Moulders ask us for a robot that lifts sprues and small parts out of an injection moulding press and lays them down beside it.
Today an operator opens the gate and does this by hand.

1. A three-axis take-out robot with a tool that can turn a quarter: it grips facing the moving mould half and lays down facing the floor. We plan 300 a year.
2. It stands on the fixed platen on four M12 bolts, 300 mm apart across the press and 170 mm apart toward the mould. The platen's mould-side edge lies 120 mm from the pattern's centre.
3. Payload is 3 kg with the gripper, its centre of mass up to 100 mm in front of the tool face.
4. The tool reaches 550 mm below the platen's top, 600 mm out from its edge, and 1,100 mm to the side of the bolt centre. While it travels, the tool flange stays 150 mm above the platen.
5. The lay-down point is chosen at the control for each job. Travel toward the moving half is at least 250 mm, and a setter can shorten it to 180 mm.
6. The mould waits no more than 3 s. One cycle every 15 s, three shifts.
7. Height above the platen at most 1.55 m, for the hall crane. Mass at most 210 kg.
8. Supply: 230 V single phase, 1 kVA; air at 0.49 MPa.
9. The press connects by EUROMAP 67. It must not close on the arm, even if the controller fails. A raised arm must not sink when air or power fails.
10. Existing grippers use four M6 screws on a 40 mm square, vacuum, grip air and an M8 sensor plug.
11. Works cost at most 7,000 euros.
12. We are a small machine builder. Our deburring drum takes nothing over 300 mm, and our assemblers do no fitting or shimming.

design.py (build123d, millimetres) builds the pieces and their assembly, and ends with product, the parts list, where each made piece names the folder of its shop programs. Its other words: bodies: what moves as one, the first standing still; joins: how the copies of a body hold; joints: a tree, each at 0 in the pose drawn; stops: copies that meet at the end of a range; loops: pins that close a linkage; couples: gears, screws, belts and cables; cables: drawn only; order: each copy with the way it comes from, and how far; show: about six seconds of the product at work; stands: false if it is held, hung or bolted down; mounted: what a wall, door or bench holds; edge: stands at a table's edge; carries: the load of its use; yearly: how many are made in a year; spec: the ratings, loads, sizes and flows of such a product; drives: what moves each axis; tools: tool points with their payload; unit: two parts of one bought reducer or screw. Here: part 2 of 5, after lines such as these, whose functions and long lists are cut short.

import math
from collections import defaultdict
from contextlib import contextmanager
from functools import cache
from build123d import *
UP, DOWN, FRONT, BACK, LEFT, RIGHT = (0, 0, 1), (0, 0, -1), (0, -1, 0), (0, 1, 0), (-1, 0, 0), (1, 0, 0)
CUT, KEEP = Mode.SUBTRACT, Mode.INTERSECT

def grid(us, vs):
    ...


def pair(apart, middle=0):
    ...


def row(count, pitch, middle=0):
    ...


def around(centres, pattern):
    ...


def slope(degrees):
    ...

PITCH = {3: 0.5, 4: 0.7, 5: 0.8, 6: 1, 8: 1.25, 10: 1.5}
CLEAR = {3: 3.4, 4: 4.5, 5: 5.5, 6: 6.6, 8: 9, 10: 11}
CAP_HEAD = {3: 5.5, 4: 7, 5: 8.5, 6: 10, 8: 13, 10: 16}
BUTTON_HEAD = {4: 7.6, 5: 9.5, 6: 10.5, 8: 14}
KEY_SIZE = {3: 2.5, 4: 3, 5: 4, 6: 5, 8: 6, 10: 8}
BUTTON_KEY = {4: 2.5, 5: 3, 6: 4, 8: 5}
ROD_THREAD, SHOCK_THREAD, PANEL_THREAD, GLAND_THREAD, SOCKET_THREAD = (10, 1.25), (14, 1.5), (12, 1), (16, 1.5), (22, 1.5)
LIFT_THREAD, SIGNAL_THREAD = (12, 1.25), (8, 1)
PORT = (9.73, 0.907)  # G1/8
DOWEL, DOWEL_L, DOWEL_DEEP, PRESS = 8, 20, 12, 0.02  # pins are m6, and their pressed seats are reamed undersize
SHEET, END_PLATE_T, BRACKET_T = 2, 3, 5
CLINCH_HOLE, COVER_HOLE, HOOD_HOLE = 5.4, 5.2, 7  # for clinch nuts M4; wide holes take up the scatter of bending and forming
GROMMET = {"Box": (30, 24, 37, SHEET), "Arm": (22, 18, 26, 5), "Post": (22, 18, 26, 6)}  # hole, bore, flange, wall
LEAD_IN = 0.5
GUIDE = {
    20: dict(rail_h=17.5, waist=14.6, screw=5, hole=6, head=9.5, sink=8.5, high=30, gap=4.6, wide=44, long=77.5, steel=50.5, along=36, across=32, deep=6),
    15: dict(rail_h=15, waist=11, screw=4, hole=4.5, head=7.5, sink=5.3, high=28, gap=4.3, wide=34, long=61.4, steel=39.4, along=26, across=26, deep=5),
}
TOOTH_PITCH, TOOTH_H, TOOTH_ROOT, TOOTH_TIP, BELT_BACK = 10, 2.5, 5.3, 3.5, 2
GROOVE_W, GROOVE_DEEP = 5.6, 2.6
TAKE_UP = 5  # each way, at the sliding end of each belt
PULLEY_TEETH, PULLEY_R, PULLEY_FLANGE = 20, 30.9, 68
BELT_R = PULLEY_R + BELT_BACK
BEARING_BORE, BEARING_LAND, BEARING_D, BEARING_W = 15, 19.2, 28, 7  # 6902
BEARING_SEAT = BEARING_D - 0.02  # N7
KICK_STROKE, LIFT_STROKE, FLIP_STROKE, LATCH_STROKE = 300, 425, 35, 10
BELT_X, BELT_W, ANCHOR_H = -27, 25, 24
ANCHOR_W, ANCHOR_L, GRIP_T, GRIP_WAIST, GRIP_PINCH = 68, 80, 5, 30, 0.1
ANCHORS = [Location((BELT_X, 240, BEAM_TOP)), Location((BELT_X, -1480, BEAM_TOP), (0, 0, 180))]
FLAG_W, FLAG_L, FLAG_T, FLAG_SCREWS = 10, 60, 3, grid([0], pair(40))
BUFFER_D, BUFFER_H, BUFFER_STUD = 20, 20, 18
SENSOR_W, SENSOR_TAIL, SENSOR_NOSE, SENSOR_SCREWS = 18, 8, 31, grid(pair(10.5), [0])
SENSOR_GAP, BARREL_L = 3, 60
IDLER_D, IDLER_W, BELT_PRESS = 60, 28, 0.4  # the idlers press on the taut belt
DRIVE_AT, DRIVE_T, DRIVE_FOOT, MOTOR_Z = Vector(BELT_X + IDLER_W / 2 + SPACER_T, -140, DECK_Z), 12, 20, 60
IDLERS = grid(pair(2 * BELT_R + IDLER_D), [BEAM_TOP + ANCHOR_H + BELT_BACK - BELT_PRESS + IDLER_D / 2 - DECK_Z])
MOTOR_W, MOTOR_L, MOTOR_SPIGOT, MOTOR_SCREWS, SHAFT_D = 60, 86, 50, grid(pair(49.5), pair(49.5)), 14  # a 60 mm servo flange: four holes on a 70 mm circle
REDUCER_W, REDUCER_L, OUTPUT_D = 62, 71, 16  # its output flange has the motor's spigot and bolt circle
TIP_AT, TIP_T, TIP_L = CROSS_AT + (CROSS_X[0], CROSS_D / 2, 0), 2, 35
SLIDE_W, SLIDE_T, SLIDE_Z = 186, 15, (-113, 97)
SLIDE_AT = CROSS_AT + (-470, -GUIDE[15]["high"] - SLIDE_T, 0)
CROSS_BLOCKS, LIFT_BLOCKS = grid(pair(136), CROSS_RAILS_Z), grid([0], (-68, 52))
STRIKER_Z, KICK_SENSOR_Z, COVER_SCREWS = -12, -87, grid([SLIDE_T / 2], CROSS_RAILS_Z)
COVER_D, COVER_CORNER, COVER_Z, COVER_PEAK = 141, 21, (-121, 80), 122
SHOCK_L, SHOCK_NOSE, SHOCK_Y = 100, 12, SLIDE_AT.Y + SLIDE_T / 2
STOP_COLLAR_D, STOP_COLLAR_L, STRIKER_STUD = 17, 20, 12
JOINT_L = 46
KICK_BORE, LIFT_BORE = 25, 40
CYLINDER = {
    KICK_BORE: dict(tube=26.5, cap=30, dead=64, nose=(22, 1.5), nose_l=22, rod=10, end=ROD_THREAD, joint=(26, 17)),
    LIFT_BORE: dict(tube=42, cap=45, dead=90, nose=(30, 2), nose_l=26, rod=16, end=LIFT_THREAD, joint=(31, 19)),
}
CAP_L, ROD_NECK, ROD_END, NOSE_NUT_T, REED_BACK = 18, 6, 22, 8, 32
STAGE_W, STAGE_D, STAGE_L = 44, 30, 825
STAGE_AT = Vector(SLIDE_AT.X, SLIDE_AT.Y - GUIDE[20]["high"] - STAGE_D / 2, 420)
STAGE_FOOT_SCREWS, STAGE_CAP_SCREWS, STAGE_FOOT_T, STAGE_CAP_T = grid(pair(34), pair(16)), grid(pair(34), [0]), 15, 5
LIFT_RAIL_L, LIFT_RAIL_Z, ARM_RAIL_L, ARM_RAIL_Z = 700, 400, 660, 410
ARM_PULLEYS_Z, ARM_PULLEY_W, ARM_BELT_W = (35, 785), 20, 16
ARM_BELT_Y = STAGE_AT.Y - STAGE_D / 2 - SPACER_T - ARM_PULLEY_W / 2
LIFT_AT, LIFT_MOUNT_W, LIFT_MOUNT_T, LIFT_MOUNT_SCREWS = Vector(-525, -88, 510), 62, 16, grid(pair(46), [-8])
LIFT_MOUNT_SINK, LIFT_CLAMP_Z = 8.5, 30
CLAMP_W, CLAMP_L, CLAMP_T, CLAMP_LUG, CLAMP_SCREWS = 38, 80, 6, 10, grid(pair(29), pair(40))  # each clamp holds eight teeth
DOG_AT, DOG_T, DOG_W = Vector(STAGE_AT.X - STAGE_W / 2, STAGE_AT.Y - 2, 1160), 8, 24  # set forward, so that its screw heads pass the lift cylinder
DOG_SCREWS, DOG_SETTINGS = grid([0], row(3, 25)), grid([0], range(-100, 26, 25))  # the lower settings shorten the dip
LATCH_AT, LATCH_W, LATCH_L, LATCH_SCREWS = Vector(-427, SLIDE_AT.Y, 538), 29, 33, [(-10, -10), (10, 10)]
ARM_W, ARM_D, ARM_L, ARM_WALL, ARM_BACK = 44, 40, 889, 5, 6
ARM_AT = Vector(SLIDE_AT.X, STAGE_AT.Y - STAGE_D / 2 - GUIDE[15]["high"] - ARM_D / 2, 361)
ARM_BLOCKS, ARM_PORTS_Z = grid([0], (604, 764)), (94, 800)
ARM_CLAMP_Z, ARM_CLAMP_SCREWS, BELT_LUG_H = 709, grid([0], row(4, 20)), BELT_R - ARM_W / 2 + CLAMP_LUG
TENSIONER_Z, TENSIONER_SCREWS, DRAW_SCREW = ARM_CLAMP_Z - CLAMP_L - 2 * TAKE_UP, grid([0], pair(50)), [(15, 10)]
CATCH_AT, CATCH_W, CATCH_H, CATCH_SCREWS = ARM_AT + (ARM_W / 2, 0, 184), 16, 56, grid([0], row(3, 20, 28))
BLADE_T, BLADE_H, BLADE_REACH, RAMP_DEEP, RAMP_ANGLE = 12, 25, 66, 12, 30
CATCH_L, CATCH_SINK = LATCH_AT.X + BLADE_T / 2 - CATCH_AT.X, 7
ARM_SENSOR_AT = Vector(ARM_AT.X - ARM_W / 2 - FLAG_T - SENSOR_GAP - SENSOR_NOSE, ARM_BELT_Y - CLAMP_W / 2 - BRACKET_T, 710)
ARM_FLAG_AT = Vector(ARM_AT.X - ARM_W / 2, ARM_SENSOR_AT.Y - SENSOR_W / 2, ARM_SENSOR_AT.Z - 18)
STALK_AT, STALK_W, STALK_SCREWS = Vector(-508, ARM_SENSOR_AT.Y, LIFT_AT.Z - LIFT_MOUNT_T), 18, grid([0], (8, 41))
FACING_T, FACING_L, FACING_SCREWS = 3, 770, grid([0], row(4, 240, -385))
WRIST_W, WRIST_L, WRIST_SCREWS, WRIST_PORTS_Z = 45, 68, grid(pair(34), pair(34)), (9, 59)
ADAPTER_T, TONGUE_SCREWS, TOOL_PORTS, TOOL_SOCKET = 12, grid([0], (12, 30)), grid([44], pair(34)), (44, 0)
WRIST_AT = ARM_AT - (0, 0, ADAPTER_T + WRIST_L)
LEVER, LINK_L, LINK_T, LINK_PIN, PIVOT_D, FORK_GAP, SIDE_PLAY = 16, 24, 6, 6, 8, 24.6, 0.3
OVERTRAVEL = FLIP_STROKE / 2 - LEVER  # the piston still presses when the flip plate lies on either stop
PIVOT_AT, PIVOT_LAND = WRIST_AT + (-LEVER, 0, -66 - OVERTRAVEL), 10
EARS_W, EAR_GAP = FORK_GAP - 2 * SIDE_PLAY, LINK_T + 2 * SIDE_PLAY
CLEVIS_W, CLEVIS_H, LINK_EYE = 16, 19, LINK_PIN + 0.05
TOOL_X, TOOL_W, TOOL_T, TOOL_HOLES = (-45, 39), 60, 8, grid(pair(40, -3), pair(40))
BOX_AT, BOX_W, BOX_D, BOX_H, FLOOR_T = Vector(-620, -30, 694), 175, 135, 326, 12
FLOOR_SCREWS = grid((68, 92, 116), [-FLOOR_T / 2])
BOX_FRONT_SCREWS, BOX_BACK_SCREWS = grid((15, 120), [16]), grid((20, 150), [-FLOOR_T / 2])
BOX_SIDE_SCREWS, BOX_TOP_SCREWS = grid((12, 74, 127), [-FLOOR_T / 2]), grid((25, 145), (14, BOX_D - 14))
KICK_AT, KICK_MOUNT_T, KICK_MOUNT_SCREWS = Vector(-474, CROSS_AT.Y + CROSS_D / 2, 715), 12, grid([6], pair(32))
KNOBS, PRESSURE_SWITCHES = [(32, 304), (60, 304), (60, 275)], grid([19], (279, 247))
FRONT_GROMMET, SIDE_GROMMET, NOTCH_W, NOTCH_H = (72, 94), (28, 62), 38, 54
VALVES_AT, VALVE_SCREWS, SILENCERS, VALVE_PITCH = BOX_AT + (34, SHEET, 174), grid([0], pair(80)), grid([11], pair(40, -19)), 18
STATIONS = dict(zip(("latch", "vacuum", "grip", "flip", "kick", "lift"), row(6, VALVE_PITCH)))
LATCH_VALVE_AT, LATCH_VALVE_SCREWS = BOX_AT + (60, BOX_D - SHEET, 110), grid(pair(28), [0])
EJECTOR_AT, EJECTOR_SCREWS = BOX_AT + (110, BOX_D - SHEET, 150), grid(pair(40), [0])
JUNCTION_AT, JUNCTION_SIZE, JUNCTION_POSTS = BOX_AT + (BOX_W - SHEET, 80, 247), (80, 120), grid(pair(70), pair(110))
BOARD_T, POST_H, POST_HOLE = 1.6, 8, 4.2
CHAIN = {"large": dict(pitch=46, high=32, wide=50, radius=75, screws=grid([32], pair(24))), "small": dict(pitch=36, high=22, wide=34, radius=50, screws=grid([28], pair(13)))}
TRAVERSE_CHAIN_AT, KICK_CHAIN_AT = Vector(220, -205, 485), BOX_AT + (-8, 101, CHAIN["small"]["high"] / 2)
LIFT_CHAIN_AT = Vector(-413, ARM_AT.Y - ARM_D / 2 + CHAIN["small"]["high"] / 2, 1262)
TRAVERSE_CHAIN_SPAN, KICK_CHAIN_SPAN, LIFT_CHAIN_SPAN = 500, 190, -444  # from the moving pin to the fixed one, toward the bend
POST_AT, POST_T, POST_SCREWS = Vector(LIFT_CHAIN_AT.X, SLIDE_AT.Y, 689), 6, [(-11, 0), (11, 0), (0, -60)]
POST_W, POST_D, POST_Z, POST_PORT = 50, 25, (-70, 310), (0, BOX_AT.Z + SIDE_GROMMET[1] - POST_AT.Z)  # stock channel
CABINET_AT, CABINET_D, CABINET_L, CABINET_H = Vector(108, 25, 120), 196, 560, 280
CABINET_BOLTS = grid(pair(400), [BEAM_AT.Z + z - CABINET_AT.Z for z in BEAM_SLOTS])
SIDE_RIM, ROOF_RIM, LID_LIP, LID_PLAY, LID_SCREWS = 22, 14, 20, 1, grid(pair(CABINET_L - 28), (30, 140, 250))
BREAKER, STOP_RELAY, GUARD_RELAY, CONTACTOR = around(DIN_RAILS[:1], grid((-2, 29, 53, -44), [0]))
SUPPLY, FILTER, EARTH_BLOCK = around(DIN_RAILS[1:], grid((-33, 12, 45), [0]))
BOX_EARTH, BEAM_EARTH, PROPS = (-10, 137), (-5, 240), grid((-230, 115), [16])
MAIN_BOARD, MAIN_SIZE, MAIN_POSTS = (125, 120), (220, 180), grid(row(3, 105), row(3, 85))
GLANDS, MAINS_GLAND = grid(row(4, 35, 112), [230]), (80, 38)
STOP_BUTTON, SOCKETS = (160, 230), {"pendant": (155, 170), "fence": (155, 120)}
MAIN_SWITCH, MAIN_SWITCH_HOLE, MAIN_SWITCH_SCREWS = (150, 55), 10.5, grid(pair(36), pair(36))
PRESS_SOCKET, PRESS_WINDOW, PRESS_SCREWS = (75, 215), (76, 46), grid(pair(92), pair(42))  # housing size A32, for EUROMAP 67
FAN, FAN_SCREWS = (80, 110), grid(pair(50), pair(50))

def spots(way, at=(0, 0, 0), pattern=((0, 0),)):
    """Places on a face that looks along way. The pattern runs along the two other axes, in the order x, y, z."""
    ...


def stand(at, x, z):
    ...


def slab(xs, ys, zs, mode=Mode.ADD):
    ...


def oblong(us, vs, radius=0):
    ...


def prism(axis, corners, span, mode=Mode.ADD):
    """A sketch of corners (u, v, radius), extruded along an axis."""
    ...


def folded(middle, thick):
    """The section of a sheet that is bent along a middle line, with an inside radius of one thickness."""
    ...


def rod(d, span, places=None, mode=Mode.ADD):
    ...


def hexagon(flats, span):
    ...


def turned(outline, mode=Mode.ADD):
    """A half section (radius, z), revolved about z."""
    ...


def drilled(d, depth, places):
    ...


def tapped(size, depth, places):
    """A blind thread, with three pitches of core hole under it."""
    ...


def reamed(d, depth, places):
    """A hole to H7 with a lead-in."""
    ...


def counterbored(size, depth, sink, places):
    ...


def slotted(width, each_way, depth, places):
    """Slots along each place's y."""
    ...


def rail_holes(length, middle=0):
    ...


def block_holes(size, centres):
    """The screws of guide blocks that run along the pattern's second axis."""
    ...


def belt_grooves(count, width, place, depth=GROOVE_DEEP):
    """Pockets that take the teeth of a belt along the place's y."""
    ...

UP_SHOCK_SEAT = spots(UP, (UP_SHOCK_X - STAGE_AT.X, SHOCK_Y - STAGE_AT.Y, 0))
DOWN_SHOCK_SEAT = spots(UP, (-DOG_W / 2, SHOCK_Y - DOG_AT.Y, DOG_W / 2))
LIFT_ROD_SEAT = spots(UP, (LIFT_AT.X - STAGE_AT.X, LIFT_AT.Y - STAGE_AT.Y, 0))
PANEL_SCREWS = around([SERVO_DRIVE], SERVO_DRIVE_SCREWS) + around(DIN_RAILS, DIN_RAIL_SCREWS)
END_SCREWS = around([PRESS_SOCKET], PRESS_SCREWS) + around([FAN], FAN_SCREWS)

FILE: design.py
# ---------------------------------------------------------------- slide and valve box


@cache
def make_slide_plate():
    with BuildPart() as plate:
        prism("y", oblong(pair(SLIDE_W), SLIDE_Z, 3), (0, SLIDE_T))
        counterbored(4, SLIDE_T, 7.5, spots(FRONT, pattern=block_holes(15, CROSS_BLOCKS)))
        counterbored(5, SLIDE_T, 8, spots(BACK, (0, SLIDE_T, 0), block_holes(20, LIFT_BLOCKS)))
        counterbored(8, SLIDE_T, LIFT_MOUNT_SINK, spots(BACK, (LIFT_AT.X - SLIDE_AT.X, SLIDE_T, LIFT_AT.Z - SLIDE_AT.Z), LIFT_MOUNT_SCREWS))
        counterbored(5, SLIDE_T, 6, spots(FRONT, (BOX_AT.X - SLIDE_AT.X, 0, BOX_AT.Z - SLIDE_AT.Z), FLOOR_SCREWS))
        tapped(4, 9, spots(FRONT, LATCH_AT - SLIDE_AT, LATCH_SCREWS))
        drilled(5, SLIDE_T, spots(FRONT, POST_AT - SLIDE_AT, POST_SCREWS))
        tapped(4, 8, spots(LEFT, (-SLIDE_W / 2, 0, 0), COVER_SCREWS) + spots(RIGHT, (SLIDE_W / 2, 0, 0), COVER_SCREWS))
        tapped(6, STRIKER_STUD + 2, spots(LEFT, (-SLIDE_W / 2, SLIDE_T / 2, STRIKER_Z)))
        tapped(3, 9, spots(LEFT, (-SLIDE_W / 2, SLIDE_T / 2, KICK_SENSOR_Z), [(v, u) for u, v in SENSOR_SCREWS]))
    return plate.part


@cache
def make_slide_cover():
    side = (SLIDE_W + SHEET) / 2
    half = [(side, SLIDE_T), (side, COVER_CORNER - COVER_D), (side - COVER_CORNER, -COVER_D)]
    with BuildPart() as cover:
        prism("z", folded(half + [(-x, y) for x, y in half[::-1]], SHEET), (COVER_Z[0], COVER_PEAK))
        prism("x", [(-55, COVER_PEAK), (-108, COVER_Z[1]), (-2 * COVER_D, COVER_Z[1]), (-2 * COVER_D, COVER_PEAK)], pair(2 * SLIDE_W), CUT)
        for z in (STRIKER_Z, KICK_SENSOR_Z):  # notches for the striker and the switch
            slab(pair(2 * SHEET, -side), (-5, SLIDE_T), pair(23, z), CUT)
        drilled(COVER_HOLE, SHEET, spots(LEFT, (-side - SHEET / 2, 0, 0), COVER_SCREWS) + spots(RIGHT, (side + SHEET / 2, 0, 0), COVER_SCREWS))
    return cover.part


@cache
def make_lift_mount():  # holds the lift cylinder's nose and the belt's fixed run
    face, back, belt = STAGE_AT.X - BELT_R - LIFT_AT.X, SLIDE_AT.Y - LIFT_AT.Y, ARM_BELT_Y - LIFT_AT.Y
    (left, right), (front, heel) = pair(LIFT_MOUNT_W), pair(CLAMP_W, belt)
    with BuildPart() as mount:
        prism("z", [(right, back), (left, back), (left, 0, 10), (face - CLAMP_LUG - 4, front), (face, front), (face, heel + 4, 10), (right, 0)], (-LIFT_MOUNT_T, 0))
        slab((face - CLAMP_LUG, face), (front, heel), (0, LIFT_CLAMP_Z + CLAMP_L / 2))
        drilled(CYLINDER[LIFT_BORE]["nose"][0] + 0.2, LIFT_MOUNT_T, spots(UP))
        drilled(CLEAR[4], CLAMP_LUG, spots(RIGHT, (face, belt, LIFT_CLAMP_Z), CLAMP_SCREWS))
        tapped(8, 16, spots(BACK, (0, back, 0), LIFT_MOUNT_SCREWS))
        tapped(4, 9, spots(FRONT, STALK_AT + (0, BRACKET_T, 0) - LIFT_AT, STALK_SCREWS))
    return mount.part


@cache
def make_sensor_stalk():  # holds the switch that sees the arm itself at the top
    seat, half = ARM_SENSOR_AT - STALK_AT, STALK_W / 2
    tip, (low, top) = seat.X - SENSOR_TAIL, pair(SENSOR_W + 2, seat.Z)
    with BuildPart() as stalk:
        prism("y", [(-half, 0, 2), (half, 0, 2), (half, top, 2), (tip, top, 2), (tip, low, 2), (-half, low, 6)], (0, BRACKET_T))
        drilled(CLEAR[4], BRACKET_T, spots(FRONT, pattern=STALK_SCREWS))
        drilled(3, BRACKET_T, spots(FRONT, seat, [(v, u) for u, v in SENSOR_SCREWS]))
    return stalk.part


@cache
def make_belt_clamp():
    with BuildPart() as clamp:
        prism("z", oblong(pair(CLAMP_W), pair(CLAMP_L - 1), 2), (-CLAMP_T, 0))
        belt_grooves(CLAMP_L // TOOTH_PITCH, ARM_BELT_W, Location())
        drilled(4, CLAMP_T, spots(UP, pattern=CLAMP_SCREWS))
    return clamp.part


@cache
def make_chain_post():
    with BuildPart() as post:
        slab(pair(POST_W), (-POST_D, 0), POST_Z)
        slab(pair(POST_W - 2 * POST_T), (-POST_D, -POST_T), POST_Z, CUT)
        drilled(GROMMET["Post"][0], POST_T, spots(BACK, pattern=[POST_PORT]))
        drilled(CLEAR[5], POST_T, spots(BACK, pattern=POST_SCREWS))
        drilled(4, POST_T, spots(BACK, (0, 0, LIFT_CHAIN_AT.Z + LIFT_CHAIN_SPAN - POST_AT.Z), [(v, -u) for u, v in CHAIN["small"]["screws"]]))
    return post.part


@cache
def make_box_floor():
    front, back = SLIDE_AT.Y + SLIDE_T - BOX_AT.Y, BOX_D - SHEET
    with BuildPart() as floor:
        prism("z", oblong((0, BOX_W), (front, back), 2), (-FLOOR_T, 0))
        tapped(5, 13, spots(FRONT, (0, front, 0), FLOOR_SCREWS))
        tapped(4, 8, spots(BACK, (0, back, 0), BOX_BACK_SCREWS) + spots(LEFT, pattern=BOX_SIDE_SCREWS))
        drilled(4, FLOOR_T, spots(UP, pattern=BOX_FRONT_SCREWS) + spots(UP, (KICK_CHAIN_AT.X - BOX_AT.X, KICK_CHAIN_AT.Y - BOX_AT.Y, 0), CHAIN["small"]["screws"]))
        counterbored(5, FLOOR_T, 6, spots(DOWN, (KICK_AT.X - BOX_AT.X, KICK_AT.Y - BOX_AT.Y, -FLOOR_T), KICK_MOUNT_SCREWS))
    return floor.part


@cache
def make_kick_mount():
    low = BOX_AT.Z - KICK_AT.Z
    with BuildPart() as mount:
        prism("x", [(-22, low), (22, low), (22, 19, 10), (-22, 19, 10)], (0, KICK_MOUNT_T))
        drilled(CYLINDER[KICK_BORE]["nose"][0] + 0.2, KICK_MOUNT_T, spots(LEFT))
        tapped(5, 12, spots(DOWN, (0, 0, low), KICK_MOUNT_SCREWS))
    return mount.part


@cache
def make_valve_box():
    half, flap, axis = SHEET / 2, (4, BOX_W - 10), KICK_AT.Y - BOX_AT.Y
    with BuildPart() as box:
        prism("z", folded([(0.5, half), (BOX_W - half, half), (BOX_W - half, BOX_D)], SHEET), (5, BOX_H - 5))
        prism("x", folded([(23, half), (half, half), (half, BOX_H - half), (21, BOX_H - half)], SHEET), flap)
        slab((BOX_W - SHEET, BOX_W), pair(26, axis), (0, 36), CUT)  # the kick cylinder's rod passes here
        drilled(CLEAR[4], SHEET, spots(DOWN, pattern=BOX_FRONT_SCREWS))
        drilled(CLEAR[4], SHEET, spots(BACK, VALVES_AT - BOX_AT, VALVE_SCREWS))
        drilled(CLINCH_HOLE, SHEET, spots(UP, (0, 0, BOX_H), BOX_TOP_SCREWS[::2]))
        drilled(PANEL_THREAD[0] + 0.5, SHEET, spots(FRONT, pattern=KNOBS + PRESSURE_SWITCHES))
        drilled(GROMMET["Box"][0], SHEET, spots(FRONT, pattern=[FRONT_GROMMET]) + spots(RIGHT, (BOX_W, 0, 0), [SIDE_GROMMET]))
        drilled(POST_HOLE, SHEET, spots(LEFT, JUNCTION_AT - BOX_AT, JUNCTION_POSTS))
    return box.part


@cache
def make_valve_box_back():
    half = SHEET / 2
    with BuildPart() as back:
        prism("x", folded([(BOX_D - half, -FLOOR_T), (BOX_D - half, BOX_H - half), (BOX_D - 21, BOX_H - half)], SHEET), (SHEET + 0.5, BOX_W - SHEET))
        drilled(CLEAR[4], SHEET, spots(BACK, (0, BOX_D, 0), BOX_BACK_SCREWS) + spots(FRONT, EJECTOR_AT - BOX_AT, EJECTOR_SCREWS) + spots(FRONT, LATCH_VALVE_AT - BOX_AT, LATCH_VALVE_SCREWS))
        drilled(CLINCH_HOLE, SHEET, spots(UP, (0, 0, BOX_H), BOX_TOP_SCREWS[1::2]))
    return back.part


@cache
def make_valve_box_cover():
    half = SHEET / 2
    with BuildPart() as cover:
        prism("y", folded([(-half, -FLOOR_T), (-half, BOX_H + half), (BOX_W + SHEET, BOX_H + half), (BOX_W + SHEET, BOX_H - 16)], SHEET), (0, BOX_D))
        slab((-SHEET, 0), pair(NOTCH_W, KICK_AT.Y - BOX_AT.Y), (-FLOOR_T, NOTCH_H), CUT)
        slab((-SHEET, 0), pair(NOTCH_W, KICK_CHAIN_AT.Y - BOX_AT.Y), (-FLOOR_T, 26), CUT)
        drilled(COVER_HOLE, SHEET, spots(RIGHT, pattern=BOX_SIDE_SCREWS) + spots(DOWN, (0, 0, BOX_H), BOX_TOP_SCREWS))
        drilled(17, SHEET, spots(RIGHT, (0, SHEET, VALVES_AT.Z - BOX_AT.Z), SILENCERS))
    return cover.part


def board(size, posts):
    with BuildPart() as card:
        prism("z", oblong(pair(size[0]), pair(size[1])), (0, BOARD_T))
        drilled(3.2, BOARD_T, spots(DOWN, pattern=posts))
    return card.part


@cache
def make_junction_board():
    return board(JUNCTION_SIZE, JUNCTION_POSTS)


# ---------------------------------------------------------------- telescopic arm


@cache
def stage_extrusion():
    with BuildPart() as bar:
        prism("z", oblong(pair(STAGE_W), pair(STAGE_D), 2), (0, STAGE_L))
        prism("z", oblong(pair(STAGE_W - 20), pair(STAGE_D - 16), 0.4), (0, STAGE_L), CUT)
    return bar.part


@cache
def make_middle_stage():
    with BuildPart() as stage:
        add(stage_extrusion())
        drilled(5, 8, spots(BACK, (0, STAGE_D / 2, 0), grid([0], rail_holes(LIFT_RAIL_L, LIFT_RAIL_Z))))
        drilled(4, 8, spots(FRONT, (0, -STAGE_D / 2, 0), grid([0], rail_holes(ARM_RAIL_L, ARM_RAIL_Z))))
        drilled(6, 8, spots(FRONT, (0, -STAGE_D / 2, 0), grid([0], ARM_PULLEYS_Z)))
        drilled(8, 10, spots(LEFT, DOG_AT - STAGE_AT, DOG_SETTINGS))
        tapped(5, 13, spots(DOWN, pattern=STAGE_FOOT_SCREWS) + spots(UP, (0, 0, STAGE_L), STAGE_CAP_SCREWS))
    return stage.part


@cache
def make_stage_foot():
    x, y = STAGE_W / 2, STAGE_D / 2
    with BuildPart() as foot:
        prism("z", [(x + 3, -y, 2), (x + 3, y, 2), (-13, y, 8), (-13, 67, 12), (-42, 67, 12), (-72, 28, 14), (-72, 2, 14), (-42, -y, 10)], (-STAGE_FOOT_T, 0))
        counterbored(5, STAGE_FOOT_T, 6, spots(DOWN, (0, 0, -STAGE_FOOT_T), STAGE_FOOT_SCREWS))
        drilled(LIFT_THREAD[0], STAGE_FOOT_T, LIFT_ROD_SEAT)
        drilled(SHOCK_THREAD[0], STAGE_FOOT_T, UP_SHOCK_SEAT)
    return foot.part


@cache
def make_stage_cap():
    with BuildPart() as cap:
        prism("z", oblong(pair(STAGE_W + 6), (-STAGE_D / 2 - 25, STAGE_D / 2), 3), (0, STAGE_CAP_T))
        drilled(CLEAR[5], STAGE_CAP_T, spots(DOWN, pattern=STAGE_CAP_SCREWS))
    return cap.part


@cache
def make_stop_dog():
    half, shock, end = DOG_W / 2, SHOCK_Y - DOG_AT.Y, DOG_SCREWS[-1][1] + 10
    upper = [(shock + half, half), (half, half, 9), (half, end, 3), (-half, end, 3)]
    with BuildPart() as dog:
        prism("x", upper + [(y, -z, *r) for y, z, *r in upper[::-1]], (-DOG_T, 0))
        slab((-DOG_W, 0), pair(DOG_W, shock), pair(DOG_W))
        drilled(CLEAR[8], DOG_T, spots(RIGHT, pattern=DOG_SCREWS))
        drilled(SHOCK_THREAD[0], DOG_W, DOWN_SHOCK_SEAT)
    return dog.part


@cache
def make_catch():  # its blade rests on the latch pin, and the ramp pushes the pin back when the arm is raised by hand
    half, land = CATCH_W / 2, BLADE_H - RAMP_DEEP / slope(RAMP_ANGLE)
    blade = [(BLADE_REACH, 0, 0.5), (BLADE_REACH, land, 3), (BLADE_REACH - RAMP_DEEP, BLADE_H, 0.5), (half, BLADE_H, 10)]
    with BuildPart() as catch:
        prism("x", [(-half, 0, 2), *blade, (half, CATCH_H, 2), (-half, CATCH_H, 2)], (CATCH_L - BLADE_T, CATCH_L))
        prism("x", oblong(pair(CATCH_W), (0, CATCH_H), 2), (0, CATCH_L - BLADE_T))
        counterbored(5, CATCH_L, CATCH_SINK, spots(RIGHT, (CATCH_L, 0, 0), CATCH_SCREWS))
    return catch.part


@cache
def arm_extrusion():
    with BuildPart() as bar:
        prism("z", oblong(pair(ARM_W), pair(ARM_D), 2), (0, ARM_L))
        prism("z", oblong(pair(ARM_W - 2 * ARM_WALL), (ARM_WALL - ARM_D / 2, ARM_D / 2 - ARM_BACK), 0.5), (0, ARM_L), CUT)
    return bar.part


@cache
def make_arm():
    with BuildPart() as arm:
        add(arm_extrusion())
        drilled(CLEAR[4], ARM_BACK, spots(BACK, (0, ARM_D / 2, 0), block_holes(15, ARM_BLOCKS)))
        drilled(7.5, ARM_WALL, spots(FRONT, (0, -ARM_D / 2, 0), block_holes(15, ARM_BLOCKS)))  # the screws go in through the front
        drilled(4, ARM_WALL, spots(FRONT, (0, -ARM_D / 2, ARM_L), FACING_SCREWS))
        drilled(GROMMET["Arm"][0], ARM_WALL, spots(RIGHT, (ARM_W / 2, 0, 0), grid([0], ARM_PORTS_Z)))
        drilled(4, ARM_WALL, spots(RIGHT, (ARM_W / 2, 0, ARM_CLAMP_Z), ARM_CLAMP_SCREWS) + spots(LEFT, ARM_FLAG_AT - ARM_AT, FLAG_SCREWS))
        drilled(5, ARM_WALL, spots(RIGHT, (ARM_W / 2, 0, TENSIONER_Z), TENSIONER_SCREWS) + spots(RIGHT, CATCH_AT - ARM_AT, CATCH_SCREWS))
        drilled(CLEAR[5], ARM_WALL, spots(RIGHT, (ARM_W / 2, 0, 0), TONGUE_SCREWS))
    return arm.part


@cache
def make_arm_facing():
    chain = LIFT_CHAIN_AT - ARM_AT - (0, 0, ARM_L)
    edge, flag = ARM_W / 2, chain.X + 18
    with BuildPart() as facing:
        prism("y", [(-edge, 0, 2), (-edge, -FACING_L, 2), (edge, -FACING_L, 2), (edge, -72, 3), (flag, -72, 2), (flag, 0, 2)], (-FACING_T, 0))
        drilled(CLEAR[4], FACING_T, spots(BACK, pattern=FACING_SCREWS))
        drilled(CLINCH_HOLE, FACING_T, spots(BACK, (chain.X, 0, chain.Z), [(v, -u) for u, v in CHAIN["small"]["screws"]]))
    return facing.part


def belt_lug():
    """A foot on the arm's side, and a lug behind one end of the belt."""
    out, face, belt = BELT_LUG_H, BELT_LUG_H - CLAMP_LUG, ARM_BELT_Y - ARM_AT.Y
    heel, toe = belt - CLAMP_W / 2 - 4, belt + CLAMP_W / 2
    prism("z", [(0, -12), (out, -12), (out, toe), (face, toe), (face, heel), (0, heel)], pair(CLAMP_L))
    drilled(CLEAR[4], CLAMP_LUG, spots(RIGHT, (out, belt, 0), CLAMP_SCREWS))


@cache
def make_belt_bracket():  # takes the end of the belt that the arm hangs on
    with BuildPart() as bracket:
        belt_lug()
        counterbored(4, BELT_LUG_H, BELT_LUG_H - 15, spots(RIGHT, (BELT_LUG_H, 0, 0), ARM_CLAMP_SCREWS))
        drilled(CLEAR[5], CLAMP_L, spots(UP, (0, 0, CLAMP_L / 2), DRAW_SCREW))
    return bracket.part


@cache
def make_belt_tensioner():  # takes the belt's other end; a screw draws it toward the bracket until the belt has 300 N, with the arm in place
    with BuildPart() as tensioner:
        belt_lug()
        slotted(6, TAKE_UP, BELT_LUG_H, spots(RIGHT, (BELT_LUG_H, 0, 0), TENSIONER_SCREWS))
        tapped(5, 16, spots(UP, (0, 0, CLAMP_L / 2), DRAW_SCREW))
    return tensioner.part


# ---------------------------------------------------------------- wrist


@cache
def make_wrist_adapter():
    inside = ARM_W / 2 - ARM_WALL
    with BuildPart() as adapter:
        prism("z", oblong((-WRIST_W / 2 - 2, 54), pair(WRIST_W + 4), 4), (-ADAPTER_T, 0))
        prism("z", oblong((1 - inside, inside), pair(18), 3), (0, 38))  # tongue in the arm
        counterbored(5, ADAPTER_T, 8, spots(UP, pattern=WRIST_SCREWS))
        drilled(5, ADAPTER_T, spots(UP, pattern=TOOL_PORTS))  # vacuum and grip air for the tool
        drilled(SIGNAL_THREAD[0], ADAPTER_T, spots(UP, pattern=[TOOL_SOCKET]))  # for the socket of the gripper's switch
        tapped(5, 10, spots(RIGHT, (inside, 0, 0), TONGUE_SCREWS))
    return adapter.part


@cache
def make_wrist_fork():
    pivot = PIVOT_AT - WRIST_AT
    nose, sole = pivot.X - PIVOT_LAND, pivot.Z - PIVOT_LAND  # the flip plate stops on these two faces
    with BuildPart() as fork:
        prism("y", [(nose, 0), (nose, sole, PIVOT_LAND + 1), (WRIST_W / 2, sole, 3), (WRIST_W / 2, 0)], pair(WRIST_W))
        slab(pair(2 * WRIST_W), pair(FORK_GAP), (sole, -18), CUT)
        drilled(24, 18, spots(UP))
        reamed(PIVOT_D, WRIST_W, spots(FRONT, pivot - (0, WRIST_W / 2, 0)))
        drilled(LINK_PIN + 1, WRIST_W, spots(BACK, pivot + (LEVER, WRIST_W / 2, LEVER)))  # the lever pin is pressed in through here
        tapped(5, 10, spots(UP, pattern=WRIST_SCREWS))
    return fork.part


@cache
def make_flip_plate():
    with BuildPart() as plate:
        prism("y", [(-8, -PIVOT_LAND), (-8, 3.5, 8), (LEVER - 3, LEVER + 6.5, 6), (LEVER + 6.5, LEVER + 6.5, 6), (LEVER + 6.5, -PIVOT_LAND)], pair(EARS_W))
        slab(TOOL_X, pair(EAR_GAP), (-PIVOT_LAND, 2 * LEVER), CUT)
        slab(TOOL_X, pair(TOOL_W), (-PIVOT_LAND - TOOL_T, -PIVOT_LAND))
        reamed(PIVOT_D + 2, EARS_W / 2, spots(BACK, (0, EARS_W / 2, 0)) + spots(FRONT, (0, -EARS_W / 2, 0)))  # seats for wrapped bushes 8 x 10 x 8
        reamed(LINK_PIN - PRESS, EARS_W, spots(BACK, (LEVER, EARS_W / 2, LEVER)))
        drilled(6, TOOL_T, spots(DOWN, (0, 0, -PIVOT_LAND - TOOL_T), TOOL_HOLES))
    return plate.part


@cache
def make_rod_clevis():
    half = CLEVIS_W / 2
    with BuildPart() as clevis:
        prism("y", [(-half, CLEVIS_H), (-half, -7, 6), (half, -7, 6), (half, CLEVIS_H)], pair(CLEVIS_W))
        slab(pair(CLEVIS_W), pair(EAR_GAP), (-7, 8), CUT)
        reamed(LINK_PIN - PRESS, CLEVIS_W, spots(BACK, (0, half, 0)))
        drilled(ROD_THREAD[0], CLEVIS_H - 8, spots(UP, (0, 0, CLEVIS_H)))
    return clevis.part


@cache
def make_wrist_link():
    with BuildPart() as link:
        with BuildSketch(Plane.XZ):
            with Locations((0, LINK_L / 2)):
                SlotCenterToCenter(LINK_L, 2 * LINK_PIN, rotation=90)
        extrude(amount=LINK_T / 2, both=True)
        drilled(LINK_EYE, LINK_T, spots(BACK, (0, LINK_T / 2, 0), grid([0], (0, LINK_L))))
    return link.part


PIVOT_PIN_D, PIVOT_HEAD, CLIP_GROOVE, CLIP_T, PIVOT_PIN_L = PIVOT_D - 0.04, (12, 2), 6, 0.7, WRIST_W + 3.5  # groove for DIN 6799 6
CLIP_AT, CLIP_SLOT = WRIST_W + 0.1, 0.8


@cache
def make_pivot_pin():
    shank, head = PIVOT_PIN_D / 2, PIVOT_HEAD[0] / 2
    with BuildPart() as pin:
        turned([(0, -PIVOT_HEAD[1]), (head, -PIVOT_HEAD[1]), (head, 0), (shank, 0), (shank, PIVOT_PIN_L - LEAD_IN), (shank - LEAD_IN, PIVOT_PIN_L), (0, PIVOT_PIN_L)])
        turned([corner[:2] for corner in oblong((CLIP_GROOVE / 2, head), (CLIP_AT, CLIP_AT + CLIP_SLOT))], CUT)
    return pin.part


# ---------------------------------------------------------------- control box


@cache
def make_control_box():
    half, end = SHEET / 2, CABINET_L / 2
    side = [(half, end - half), (CABINET_D - half, end - half), (CABINET_D - half, end - SIDE_RIM)]
    with BuildPart() as box:
        prism("z", folded([(x, -y) for x, y in side[::-1]] + side, SHEET), (SHEET, CABINET_H - SHEET))
        drilled(CLEAR[6], SHEET, spots(LEFT, pattern=CABINET_BOLTS))
        drilled(CLEAR[8], SHEET, spots(LEFT, pattern=PROPS))
        drilled(CLINCH_HOLE, SHEET, spots(LEFT, pattern=PANEL_SCREWS) + spots(RIGHT, (CABINET_D, 0, 0), LID_SCREWS) + spots(BACK, (0, end, 0), END_SCREWS))
        drilled(4, SHEET, spots(LEFT, pattern=[BOX_EARTH]))  # for a clinch stud
        drilled(COVER_HOLE, SHEET, spots(LEFT, pattern=[BEAM_EARTH]))
        drilled(POST_HOLE, SHEET, spots(LEFT, pattern=around([MAIN_BOARD], MAIN_POSTS)))
        drilled(GLAND_THREAD[0] + 0.2, SHEET, spots(FRONT, (0, -end, 0), GLANDS) + spots(BACK, (0, end, 0), [MAINS_GLAND]))
        drilled(SOCKET_THREAD[0] + 0.5, SHEET, spots(BACK, (0, end, 0), [STOP_BUTTON, *SOCKETS.values()]))
        drilled(MAIN_SWITCH_HOLE, SHEET, spots(BACK, (0, end, 0), [MAIN_SWITCH]))
        drilled(CLEAR[4], SHEET, spots(FRONT, (0, -end, 0), around([FAN], FAN_SCREWS)) + spots(BACK, (0, end, 0), around([MAIN_SWITCH], MAIN_SWITCH_SCREWS)))
        prism("y", oblong(*map(pair, PRESS_WINDOW, PRESS_SOCKET), 2), (end - SHEET, end), CUT)
        with BuildSketch(Plane.XZ):  # air slots in both ends
            with Locations(*grid([FAN[0]], row(6, 8, FAN[1]))):
                SlotOverall(38, 4)
        extrude(amount=end, both=True, mode=CUT)
    return box.part


@cache
def make_control_box_roof():  # and floor; the seam welds close the bend reliefs
    half, end = SHEET / 2, CABINET_L / 2 - SIDE_RIM - 0.2
    with BuildPart() as roof:
        prism("z", oblong((0, CABINET_D), pair(CABINET_L), 2 * SHEET), (-SHEET, 0))
        slab((CABINET_D - 3 * SHEET, CABINET_D), pair(2 * (end + SHEET)), (-SHEET, 0), CUT)
        prism("y", folded([(0, -half), (CABINET_D - half, -half), (CABINET_D - half, -ROOF_RIM)], SHEET), pair(2 * end))
    return roof.part


@cache
def make_control_box_lid():
    half, (low, top) = SHEET / 2, pair(CABINET_H + 2 * LID_PLAY + SHEET, CABINET_H / 2)
    with BuildPart() as lid:
        prism("y", folded([(-LID_LIP, low), (half, low), (half, top), (-LID_LIP, top)], SHEET), pair(CABINET_L))
        drilled(COVER_HOLE, SHEET, spots(LEFT, pattern=LID_SCREWS))
        drilled(4, SHEET, spots(LEFT, pattern=[BOX_EARTH]))  # for a clinch stud
    return lid.part


@cache
def make_main_board():
    return board(MAIN_SIZE, MAIN_POSTS)


# ---------------------------------------------------------------- bought parts

NUT_SIZE = {
    (4, PITCH[4]): (7, 3.2), (8, PITCH[8]): (13, 6.8), ROD_THREAD: (16, 5), PANEL_THREAD: (18, 6), LIFT_THREAD: (18, 6),
    SHOCK_THREAD: (21, 7), GLAND_THREAD: (22, 5), SOCKET_THREAD: (27, NOSE_NUT_T), CYLINDER[LIFT_BORE]["nose"]: (41, NOSE_NUT_T),
}
ELBOW = {6: dict(thread=PORT, stud=6, flats=13, body=12.8, high=14, reach=21), 4: dict(thread=(5, 0.8), stud=4, flats=8, body=10.5, high=12, reach=18.5)}
SLOT_NUT_T, FITTING_H, VALVE_H, CONTROL_D, GAUGE_D, GLAND_H = 6.4, 16, 52, 22, 22, 23
DRIVE_PULLEY_W, COLLAR_L, KEY_W, KEY_L = 30, 13, 5, 20  # key DIN 6885 A 5 x 5 x 20
BUSH_D, BUSH_L, BUSH_TAPER, BUSH_SCREWS = 38, 22, 4, grid([0], pair(36))  # taper bush 1108
BELT_TOOTH = [(0.2, -TOOTH_ROOT / 2), (0.2, TOOTH_ROOT / 2), (-TOOTH_H, TOOTH_TIP / 2), (-TOOTH_H, -TOOTH_TIP / 2)]
SERVO_DRIVE_D, FAN_D, BUTTON_D, SOCKET_D, MAIN_SWITCH_D, FRONT_PLATE_T = 135, 25, 40, 16, 32, 4

RAIL_UNITS = {  # place; width, height and depth
    "Circuit breaker": (BREAKER, (36, 80, 75)), "Contactor": (CONTACTOR, (45, 80, 75)),
    "Stop relay": (STOP_RELAY, (22.5, 90, 110)), "Guard relay": (GUARD_RELAY, (22.5, 90, 110)),
    "Power supply": (SUPPLY, (40, 90, 100)), "Mains filter": (FILTER, (40, 80, 84)), "Earth block": (EARTH_BLOCK, (16, 80, 60)),
}
TERMINAL_STEP, TOOTHED_T, LUG_T, LUG_L = 20, 0.5, 0.8, 18


def with_socket(size, top, key):
    with BuildSketch(Plane.XY.offset(top)) as socket:
        RegularPolygon(key / 2, 6, major_radius=False)
    extrude(socket.sketch, amount=-0.4 * size, mode=CUT)


@cache
def make_cap_screw(size, length):
    r, head = size / 2, CAP_HEAD[size] / 2
    with BuildPart() as screw:
        turned([(0, -length), (r, -length), (r, 0), (head, 0), (head, size), (0, size)])
        with_socket(size, size, KEY_SIZE[size])
    return screw.part


@cache
def make_button_screw(size, length):
    r, head, top = size / 2, BUTTON_HEAD[size] / 2, 0.55 * size
    with BuildPart() as screw:
        turned([(0, -length), (r, -length), (r, 0), (head, 0), (0.92 * head, 0.4 * top), (0.5 * head, top), (0, top)])
        with_socket(size, top, BUTTON_KEY[size])
    return screw.part


@cache
def make_nut(thread):
    flats, thick = NUT_SIZE[thread]
    with BuildPart() as nut:
        hexagon(flats, (0, thick))
        rod(thread[0], (0, thick), mode=CUT)
    return nut.part


@cache
def make_ring(bore, outside, length):
    with BuildPart() as ring:
        rod(outside, (0, length))
        rod(bore, (0, length), mode=CUT)
    return ring.part


@cache
def make_clinch_nut():
    with BuildPart() as nut:
        turned([(2, -0.9), (CLINCH_HOLE / 2, -0.9), (CLINCH_HOLE / 2, 0), (3.95, 0), (3.95, 2), (2, 2)])
    return nut.part


@cache
def make_earth_stud():
    with BuildPart() as stud:
        rod(4, (0, 10))
    return stud.part


@cache
def make_earth_terminal():
    with BuildPart() as lug:
        rod(8.5, (0, LUG_T))
        slab(pair(3.4), (-9, 0), (0, LUG_T))
        rod(4.9, (7.8, LUG_L), spots(FRONT, (0, 0, 2)))
        rod(4.3, (0, LUG_T), mode=CUT)
    return lug.part


@cache
def make_dowel(d, length):
    r, c = d / 2, d / 10
    with BuildPart() as pin:
        turned([(0, 0), (r - c, 0), (r, c), (r, length - c), (r - c, length), (0, length)])
    return pin.part


@cache
def make_slot_nut():
    with BuildPart() as nut:
        prism("x", [(-6.75, 0), (-6.75, -4), (-4.4, -SLOT_NUT_T), (4.4, -SLOT_NUT_T), (6.75, -4), (6.75, 0), (3.9, 0), (3.9, 1.2), (-3.9, 1.2), (-3.9, 0)], (-8, 14))
        rod(6, (-SLOT_NUT_T, 1.2), mode=CUT)
    return nut.part


@cache
def make_standoff():
    with BuildPart() as post:
        hexagon(10, (0, TIP_L))
        rod(6, (-10, 0))
        rod(6, (TIP_L - 12, TIP_L), mode=CUT)
    return post.part


def rail_section(size, play):
    w, n, h = size / 2 + play, GUIDE[size]["waist"] / 2 + play, GUIDE[size]["rail_h"]
    half = [(w, -play), (w, 0.45 * h), (n, 0.58 * h), (n, 0.68 * h), (w, 0.8 * h), (w, 0.95 * h + play), (w - 0.05 * h, h + play)]
    return half + [(-x, z) for x, z in half[::-1]]


@cache
def make_rail(size, length):
    g = GUIDE[size]
    with BuildPart() as rail:
        prism("y", rail_section(size, 0), pair(length))
        holes = spots(UP, (0, 0, g["rail_h"]), grid([0], rail_holes(length)))
        drilled(g["hole"], g["rail_h"], holes)
        drilled(g["head"], g["sink"], holes)
    return rail.part


@cache
def make_guide_block(size):
    g = GUIDE[size]
    with BuildPart() as block:
        slab(pair(g["wide"]), pair(g["steel"]), (g["gap"], g["high"]))
        slab(pair(g["wide"] - 1.2), pair(g["long"]), (g["gap"], g["high"] - 1.2))  # end caps with wipers
        rod(5, (0, 5), spots(FRONT, (0, -g["long"] / 2, g["high"] - 6)))  # grease nipple
        prism("y", rail_section(size, 0.15), pair(g["long"]), CUT)
        drilled(g["screw"], g["deep"], spots(UP, (0, 0, g["high"]), block_holes(size, [(0, 0)])))
    return block.part


@cache
def make_buffer():
    with BuildPart() as buffer:
        rod(BUFFER_D, (0, BUFFER_H))
        rod(6, (-BUFFER_STUD, 0))
    return buffer.part


@cache
def make_shock_absorber():  # its plunger is drawn pressed in
    with BuildPart() as shock:
        rod(12, (-8, 0))
        rod(5, (-SHOCK_NOSE, -8))
        rod(SHOCK_THREAD[0], (-SHOCK_L, -SHOCK_NOSE))
    return shock.part


@cache
def make_stop_collar():
    with BuildPart() as collar:
        rod(STOP_COLLAR_D, (-STOP_COLLAR_L, 0))
        rod(SHOCK_THREAD[0], (-STOP_COLLAR_L, -SHOCK_NOSE), mode=CUT)
        rod(12.4, (-SHOCK_NOSE, 0), mode=CUT)
    return collar.part


@cache
def make_striker():
    with BuildPart() as striker:
        hexagon(17, (0, BUFFER_H / 2))
        rod(BUFFER_D, (BUFFER_H / 2, BUFFER_H))
        rod(6, (-STRIKER_STUD, 0))
    return striker.part


@cache
def make_traverse_switch():
    with BuildPart() as switch:
        rod(PANEL_THREAD[0], (0, BARREL_L - 6))
        rod(8, (BARREL_L - 6, BARREL_L))
    return switch.part


@cache
def make_proximity_switch():
    with BuildPart() as switch:
        prism("y", oblong(pair(SENSOR_W), (0, SENSOR_W), 0.8), (-SENSOR_TAIL, SENSOR_NOSE))
        drilled(3.2, SENSOR_W, spots(DOWN, pattern=SENSOR_SCREWS))
    return switch.part


MOTOR_PLUGS, MOTOR_PLUG_H, MOTOR_KEY_Z = (-28, -72), 43, 19
OUTPUT_KEY = Pos((OUTPUT_D - SHAFT_D) / 2, 0, COLLAR_L + DRIVE_PULLEY_W - BUSH_L / 2)


@cache
def make_servo_motor():
    flat, edge = MOTOR_W / 2, 12
    with BuildPart() as motor:
        prism("z", oblong(pair(MOTOR_W), pair(MOTOR_W), 4), (-8, 0))
        prism("z", [(flat, -edge), (flat, edge), (edge, flat), (-edge, flat), (-flat, edge), (-flat, -edge), (-edge, -flat), (edge, -flat)], (22 - MOTOR_L, -8))
        rod(MOTOR_W - 4, (-MOTOR_L, 22 - MOTOR_L))  # encoder
        rod(MOTOR_SPIGOT - 0.03, (0, 3))
        for z in MOTOR_PLUGS:
            slab(pair(18), (-MOTOR_PLUG_H, -24), pair(14, z))
        rod(32, (-62, -10), mode=CUT)
        rod(SHAFT_D + 0.1, (-78, 3), mode=CUT)
        drilled(CLEAR[5], 8, spots(UP, pattern=MOTOR_SCREWS))
    return motor.part


@cache
def make_servo_rotor():
    with BuildPart() as rotor:
        rod(SHAFT_D, (-77, 30))
        rod(31, (-61.7, -10.3))
        with Locations((0, 0, MOTOR_KEY_Z)):
            add(make_key(), mode=CUT)
    return rotor.part


@cache
def make_reducer():
    spigot, square = MOTOR_SPIGOT / 2 - 0.02, oblong(pair(REDUCER_W), pair(REDUCER_W), 4)
    with BuildPart() as case:
        turned([(0, -47), (MOTOR_W / 2, -47), (MOTOR_W / 2, 0), (spigot, 0), (spigot, 10.5), (spigot - 0.5, 11), (0, 11)])  # the front bearing sits in the spigot
        prism("z", square, (-12, 0))
        prism("z", square, (-REDUCER_L, -47))
        rod(MOTOR_SPIGOT, (-REDUCER_L, 4 - REDUCER_L), mode=CUT)
        rod(24.1, (-REDUCER_L, -30), mode=CUT)
        rod(30.5, (-50.3, -43.7), mode=CUT)
        rod(41, (-30.3, -19.7), mode=CUT)
        rod(20.1, (-20, 11), mode=CUT)
        drilled(5, 12, spots(UP, pattern=MOTOR_SCREWS) + spots(DOWN, (0, 0, -REDUCER_L), MOTOR_SCREWS))
    return case.part


@cache
def make_reducer_input():
    with BuildPart() as hub:
        rod(24, (5 - REDUCER_L, -31))
        rod(8, (-31, -22))  # sun pinion
        rod(30, (-50, -44))
        rod(SHAFT_D, (-REDUCER_L, 31 - REDUCER_L), mode=CUT)
        slab((0, SHAFT_D / 2 + 2.3), pair(KEY_W), (-REDUCER_L, 31 - REDUCER_L), CUT)
    return hub.part


@cache
def make_key():
    with BuildPart() as key:
        with BuildSketch(Plane.YZ.offset(SHAFT_D / 2 - 3)):
            SlotOverall(KEY_L, KEY_W, rotation=90)
        extrude(amount=KEY_W)
    return key.part


@cache
def make_reducer_output():
    with BuildPart() as shaft:
        rod(40, (-30, -20))  # planet carrier
        rod(8.4, (-30, -21.5), mode=CUT)
        rod(20, (-20, COLLAR_L))
        rod(OUTPUT_D, (COLLAR_L, COLLAR_L + DRIVE_PULLEY_W))
        with Locations(OUTPUT_KEY):
            add(make_key(), mode=CUT)
    return shaft.part


def toothed_wheel(width):
    rod(PULLEY_FLANGE, (0, 1.5))
    rod(PULLEY_FLANGE, (width - 1.5, width))
    with BuildSketch() as wheel:
        Circle(PULLEY_R)
        with PolarLocations(PULLEY_R, PULLEY_TEETH):
            Polygon((0.2, -3.2), (0.2, 3.2), (-GROOVE_DEEP, 2), (-GROOVE_DEEP, -2), align=None, mode=CUT)
    extrude(wheel.sketch, amount=width)


def bush_cone(length, mode=Mode.ADD):
    """The taper in the drive pulley, with the two set screws that draw the bush into it."""
    top = DRIVE_PULLEY_W
    turned([(0, top - length), (BUSH_D / 2 - length * slope(BUSH_TAPER), top - length), (BUSH_D / 2, top), (0, top)], mode)
    rod(6.35, (-13, 0), spots(UP, (0, 0, top), BUSH_SCREWS), mode)


@cache
def make_drive_pulley():
    with BuildPart() as pulley:
        toothed_wheel(DRIVE_PULLEY_W)
        bush_cone(DRIVE_PULLEY_W, CUT)
    return pulley.part


@cache
def make_taper_bush():
    whole = (0, DRIVE_PULLEY_W)
    with BuildPart() as bush:
        bush_cone(BUSH_L)
        rod(OUTPUT_D, whole, mode=CUT)
        slab((0, OUTPUT_D / 2 + 2.3), pair(KEY_W), whole, CUT)
        slab((-BUSH_D, 0), pair(1.5), whole, CUT)  # slit
        drilled(3.2, 3, spots(UP, (0, 0, DRIVE_PULLEY_W), BUSH_SCREWS))
    return bush.part


@cache
def make_arm_pulley():
    with BuildPart() as pulley:
        toothed_wheel(ARM_PULLEY_W)
        rod(BEARING_D - 4, (0, ARM_PULLEY_W), mode=CUT)
        drilled(BEARING_SEAT, BEARING_W, spots(DOWN) + spots(UP, (0, 0, ARM_PULLEY_W)))
    return pulley.part


@cache
def make_traverse_belt():
    length = round(ANCHORS[0].position.Y - ANCHORS[1].position.Y) + 2 * ANCHOR_L
    tooth = [(-TOOTH_ROOT / 2, 0), (-TOOTH_TIP / 2, -TOOTH_H), (TOOTH_TIP / 2, -TOOTH_H), (TOOTH_ROOT / 2, 0)]
    teeth = around(grid(row(length // TOOTH_PITCH, TOOTH_PITCH), [0]), tooth)
    with BuildPart() as belt:
        prism("x", [(-length / 2, 0), *teeth, (length / 2, 0), (length / 2, BELT_BACK), (-length / 2, BELT_BACK)], pair(BELT_W))
    return belt.part


@cache
def make_belt_wrap():  # drawn apart from the straight belt
    """The stretch of the traverse belt that runs under the idlers and over the drive pulley, and travels with the carriage."""
    reach, low = IDLERS[1][0], IDLERS[1][1] - MOTOR_Z
    with BuildPart() as wrap:
        with BuildSketch(Plane.YZ):
            with Locations(*grid((-reach, reach), [low])):
                Circle(IDLER_D / 2 + BELT_BACK)
                Circle(IDLER_D / 2, mode=CUT)
            with Locations((0, low)):
                Rectangle(2 * reach - 6, IDLER_D / 2, align=(Align.CENTER, Align.MAX), mode=KEEP)
                Rectangle(2 * BELT_R, -low, align=(Align.CENTER, Align.MIN))
            Circle(BELT_R)
            Circle(PULLEY_R, mode=CUT)
            Rectangle(2 * PULLEY_R, -low, align=(Align.CENTER, Align.MAX), mode=CUT)
            with PolarLocations(PULLEY_R, PULLEY_TEETH // 2 + 1, angular_range=180, endpoint=True):
                Polygon(*BELT_TOOTH, align=None)
        extrude(amount=BELT_W / 2, both=True)
    return wrap.part


@cache
def make_arm_belt():
    span = ARM_PULLEYS_Z[1] - ARM_PULLEYS_Z[0]
    with BuildPart() as belt:
        with BuildSketch(Plane.XZ):
            SlotCenterToCenter(span, 2 * BELT_R, rotation=90)
            SlotCenterToCenter(span, 2 * PULLEY_R, rotation=90, mode=CUT)
            with PolarLocations(0, 2):
                with Locations(*grid([PULLEY_R], row(span // TOOTH_PITCH - 1, TOOTH_PITCH))):
                    Polygon(*BELT_TOOTH, align=None)
                with Locations((0, span / 2)):
                    with PolarLocations(PULLEY_R, PULLEY_TEETH // 2 + 1, angular_range=180, endpoint=True):
                        Polygon(*BELT_TOOTH, align=None)
        extrude(amount=ARM_BELT_W / 2, both=True)
    return belt.part


def cylinder_ports(bore, stroke):
    """Front and rear port; the rod points along z."""
    c = CYLINDER[bore]
    return [stand((c["cap"] / 2, 0, z), way, RIGHT) for z, way in ((-CAP_L / 2, DOWN), (CAP_L / 2 - c["dead"] - stroke, UP))]


@cache
def make_cylinder_barrel(bore, stroke):
    c = CYLINDER[bore]
    end = -c["dead"] - stroke
    with BuildPart() as barrel:
        rod(c["tube"], (end, 0))
        rod(c["cap"], (-CAP_L, 0))
        rod(c["cap"], (end, end + CAP_L))
        rod(c["nose"][0], (end - bore // 4, c["nose_l"]))
        rod(bore, (end + CAP_L, -CAP_L), mode=CUT)
        rod(c["rod"] + 0.2, (-CAP_L, c["nose_l"]), mode=CUT)
        drilled(PORT[0], 7, cylinder_ports(bore, stroke))
    return barrel.part


@cache
def make_cylinder_rod(bore, stroke):
    c = CYLINDER[bore]
    low, neck = CAP_L - c["dead"] - stroke + 0.1, c["nose_l"] + ROD_NECK
    with BuildPart() as piston:
        rod(bore - 0.2, (low, -CAP_L - stroke - 0.1))
        rod(c["rod"], (low, neck))
        rod(c["end"][0], (neck, neck + ROD_END))
    return piston.part


@cache
def make_reed_switch(bore):
    tube = CYLINDER[bore]["tube"]
    with BuildPart() as switch:
        rod(tube + 2, pair(8))
        slab(pair(8), (-tube / 2 - 6, 0), pair(22))
        rod(tube, pair(22), mode=CUT)
    return switch.part


@cache
def make_floating_joint(bore):
    (thread, _), (body, flats) = CYLINDER[bore]["end"], CYLINDER[bore]["joint"]
    with BuildPart() as joint:
        rod(thread, (-ROD_END, 0))
        rod(body, (0, JOINT_L - 16))
        hexagon(flats, (JOINT_L - 16, JOINT_L))
        rod(thread, (JOINT_L - 13, JOINT_L), mode=CUT)
    return joint.part


TIED_HOSE, TIE_W, TIE_T = CYLINDER[LIFT_BORE]["tube"] / 2 + 3, 4.8, 1.3


@cache
def make_hose_tie():
    """Round the lift cylinder and the 6 mm hose that lies on it."""
    tube = CYLINDER[LIFT_BORE]["tube"] / 2
    lean = math.acos((tube - 3) / TIED_HOSE)
    with BuildPart() as tie:
        slab(pair(8), (tube, tube + 5.5), pair(8))  # head
        for out, mode in ((TIE_T, Mode.ADD), (0, CUT)):
            touch = [(x + (r + out) * math.cos(lean), (r + out) * math.sin(lean)) for x, r in ((0, tube), (TIED_HOSE, 3))]
            rod(2 * (tube + out), pair(TIE_W), mode=mode)
            rod(6 + 2 * out, pair(TIE_W), [Pos(TIED_HOSE, 0, 0)], mode)
            prism("z", touch + [(x, -y) for x, y in touch[::-1]], pair(TIE_W), mode)
    return tie.part


WRIST_PORTS = spots(BACK, (0, WRIST_W / 2, 0), grid([0], WRIST_PORTS_Z))  # out of the tool's swing
SPARE_PORTS = spots(LEFT, (-WRIST_W / 2, 0, 0), grid([0], WRIST_PORTS_Z))
ROD_SHOULDER, FLIP_PISTON = PIVOT_AT.Z + LEVER + LINK_L + CLEVIS_H - WRIST_AT.Z, 16 + FLIP_STROKE - OVERTRAVEL


@cache
def make_flip_cylinder():
    with BuildPart() as body:
        prism("z", oblong(pair(WRIST_W), pair(WRIST_W), 4), (0, WRIST_L))
        rod(32, (10, 22 + FLIP_STROKE), mode=CUT)
        rod(12.2, (0, 10), mode=CUT)
        for x in pair(10):  # grooves for the switches
            slab(pair(4, x), (-WRIST_W / 2, 4 - WRIST_W / 2), (0, WRIST_L), CUT)
        drilled(CLEAR[5], WRIST_L, spots(DOWN, pattern=WRIST_SCREWS))
        drilled(5, 5, WRIST_PORTS + SPARE_PORTS)
    return body.part


@cache
def make_flip_rod():
    with BuildPart() as piston:
        rod(31.8, pair(11.8, FLIP_PISTON))
        rod(12, (ROD_SHOULDER, FLIP_PISTON))
        rod(ROD_THREAD[0], (ROD_SHOULDER - 10, ROD_SHOULDER))
    return piston.part


@cache
def make_flip_switch():
    with BuildPart() as switch:
        slab(pair(4), (-1, 4), pair(22))
    return switch.part


LATCH_PORT = stand((LATCH_W / 2, 0, 24), BACK, RIGHT)


@cache
def make_latch_cylinder():
    with BuildPart() as body:
        prism("z", oblong(pair(LATCH_W), pair(LATCH_W), 3), (0, LATCH_L))
        rod(16, (6, 14 + LATCH_STROKE), mode=CUT)
        rod(8.1, (10, LATCH_L), mode=CUT)
        drilled(CLEAR[4], LATCH_L, spots(DOWN, pattern=LATCH_SCREWS))
        drilled(5, 5, [LATCH_PORT])
    return body.part


@cache
def make_latch_pin():
    with BuildPart() as pin:
        rod(15.8, (6.05, 13.95))
        rod(8, (13, LATCH_L + 7.5))
    return pin.part


@cache
def make_elbow(tube):
    e = ELBOW[tube]
    with BuildPart() as elbow:
        rod(e["thread"][0], (-e["stud"], 0))
        hexagon(e["flats"], (0, 4))
        rod(e["body"] - 1.5, (4, e["high"]))
        rod(e["body"], (-e["body"] / 2, e["reach"]), spots(RIGHT, (0, 0, e["high"])))
        drilled(tube, 12, spots(RIGHT, (e["reach"], 0, e["high"])))
    return elbow.part


@cache
def make_speed_control(tube):
    top = ELBOW[tube]["high"] + ELBOW[tube]["body"] / 2
    with BuildPart() as control:
        add(make_elbow(tube))
        rod(tube - 1, (top - 1, top + 3))
        rod(tube + 2, (top + 3, top + 7))  # knob of the needle
    return control.part


@cache
def make_tool_fitting():
    with BuildPart() as fitting:
        rod(5, (-4, 0))
        hexagon(10, (0, FITTING_H - 4))
        rod(9, (0, FITTING_H))
        rod(4, (4, FITTING_H), mode=CUT)
        rod(2.4, (-4, 4), mode=CUT)
    return fitting.part


@cache
def make_port_plug():
    with BuildPart() as blank:
        rod(5, (-4, 0))
        rod(8, (0, 3))
        with_socket(5, 3, 2.5)
    return blank.part


@cache
def make_tool_socket():  # M8, A-coded, to IEC 61076-2-104
    with BuildPart() as socket:
        rod(SIGNAL_THREAD[0], (-8, 0))
        hexagon(11, (0, 3))
        rod(10, (3, 10))
        rod(7, (3, 10), mode=CUT)
        rod(5.4, (3, 9.5))
    return socket.part


VALVE_PORTS = [(x, -z) for name, z in STATIONS.items() for x in pair(20)[:1 + (name in ("flip", "kick", "lift"))]]
AIR_INLET, AIR_TAP, EJECTOR_PORTS, LATCH_VALVE_PORTS = Vector(30, 11, -10), Vector(30, 11, 37), pair(30), pair(20)
EXHAUSTS = spots(LEFT, (-30, 0, 0), [(-v, u) for u, v in SILENCERS])


@cache
def make_valve_terminal():
    with BuildPart() as valves:
        slab(pair(60), pair(len(STATIONS) * VALVE_PITCH + 10), (0, 22))
        for y in STATIONS.values():
            slab(pair(60), pair(VALVE_PITCH - 2, y), (22, VALVE_H - 6))
        rod(11, (VALVE_H - 6, VALVE_H), spots(UP, pattern=VALVE_PORTS))
        for d, at in ((14, AIR_INLET), (9, AIR_TAP)):  # push-in ports of the pressure gallery
            rod(d, (0, 5), spots(RIGHT, (at.X, -at.Z, at.Y)))
        drilled(4, 8, spots(DOWN, pattern=VALVE_SCREWS))
        drilled(PORT[0], 8, EXHAUSTS)
    return valves.part


@cache
def make_latch_valve():
    with BuildPart() as valve:
        prism("z", oblong(pair(40), pair(24), 2), (0, 30))
        rod(9, (0, 5), spots(UP, (0, 0, 30), grid(LATCH_VALVE_PORTS, [0])))  # push-in ports
        rod(14, (0, 18), spots(LEFT, (-20, 0, 15)))  # cap over the setting spring
        drilled(4, 8, spots(DOWN, pattern=LATCH_VALVE_SCREWS))
    return valve.part


REGULATOR_PORT, SERVICE_PITCH = Vector(30, 68, -62), 42
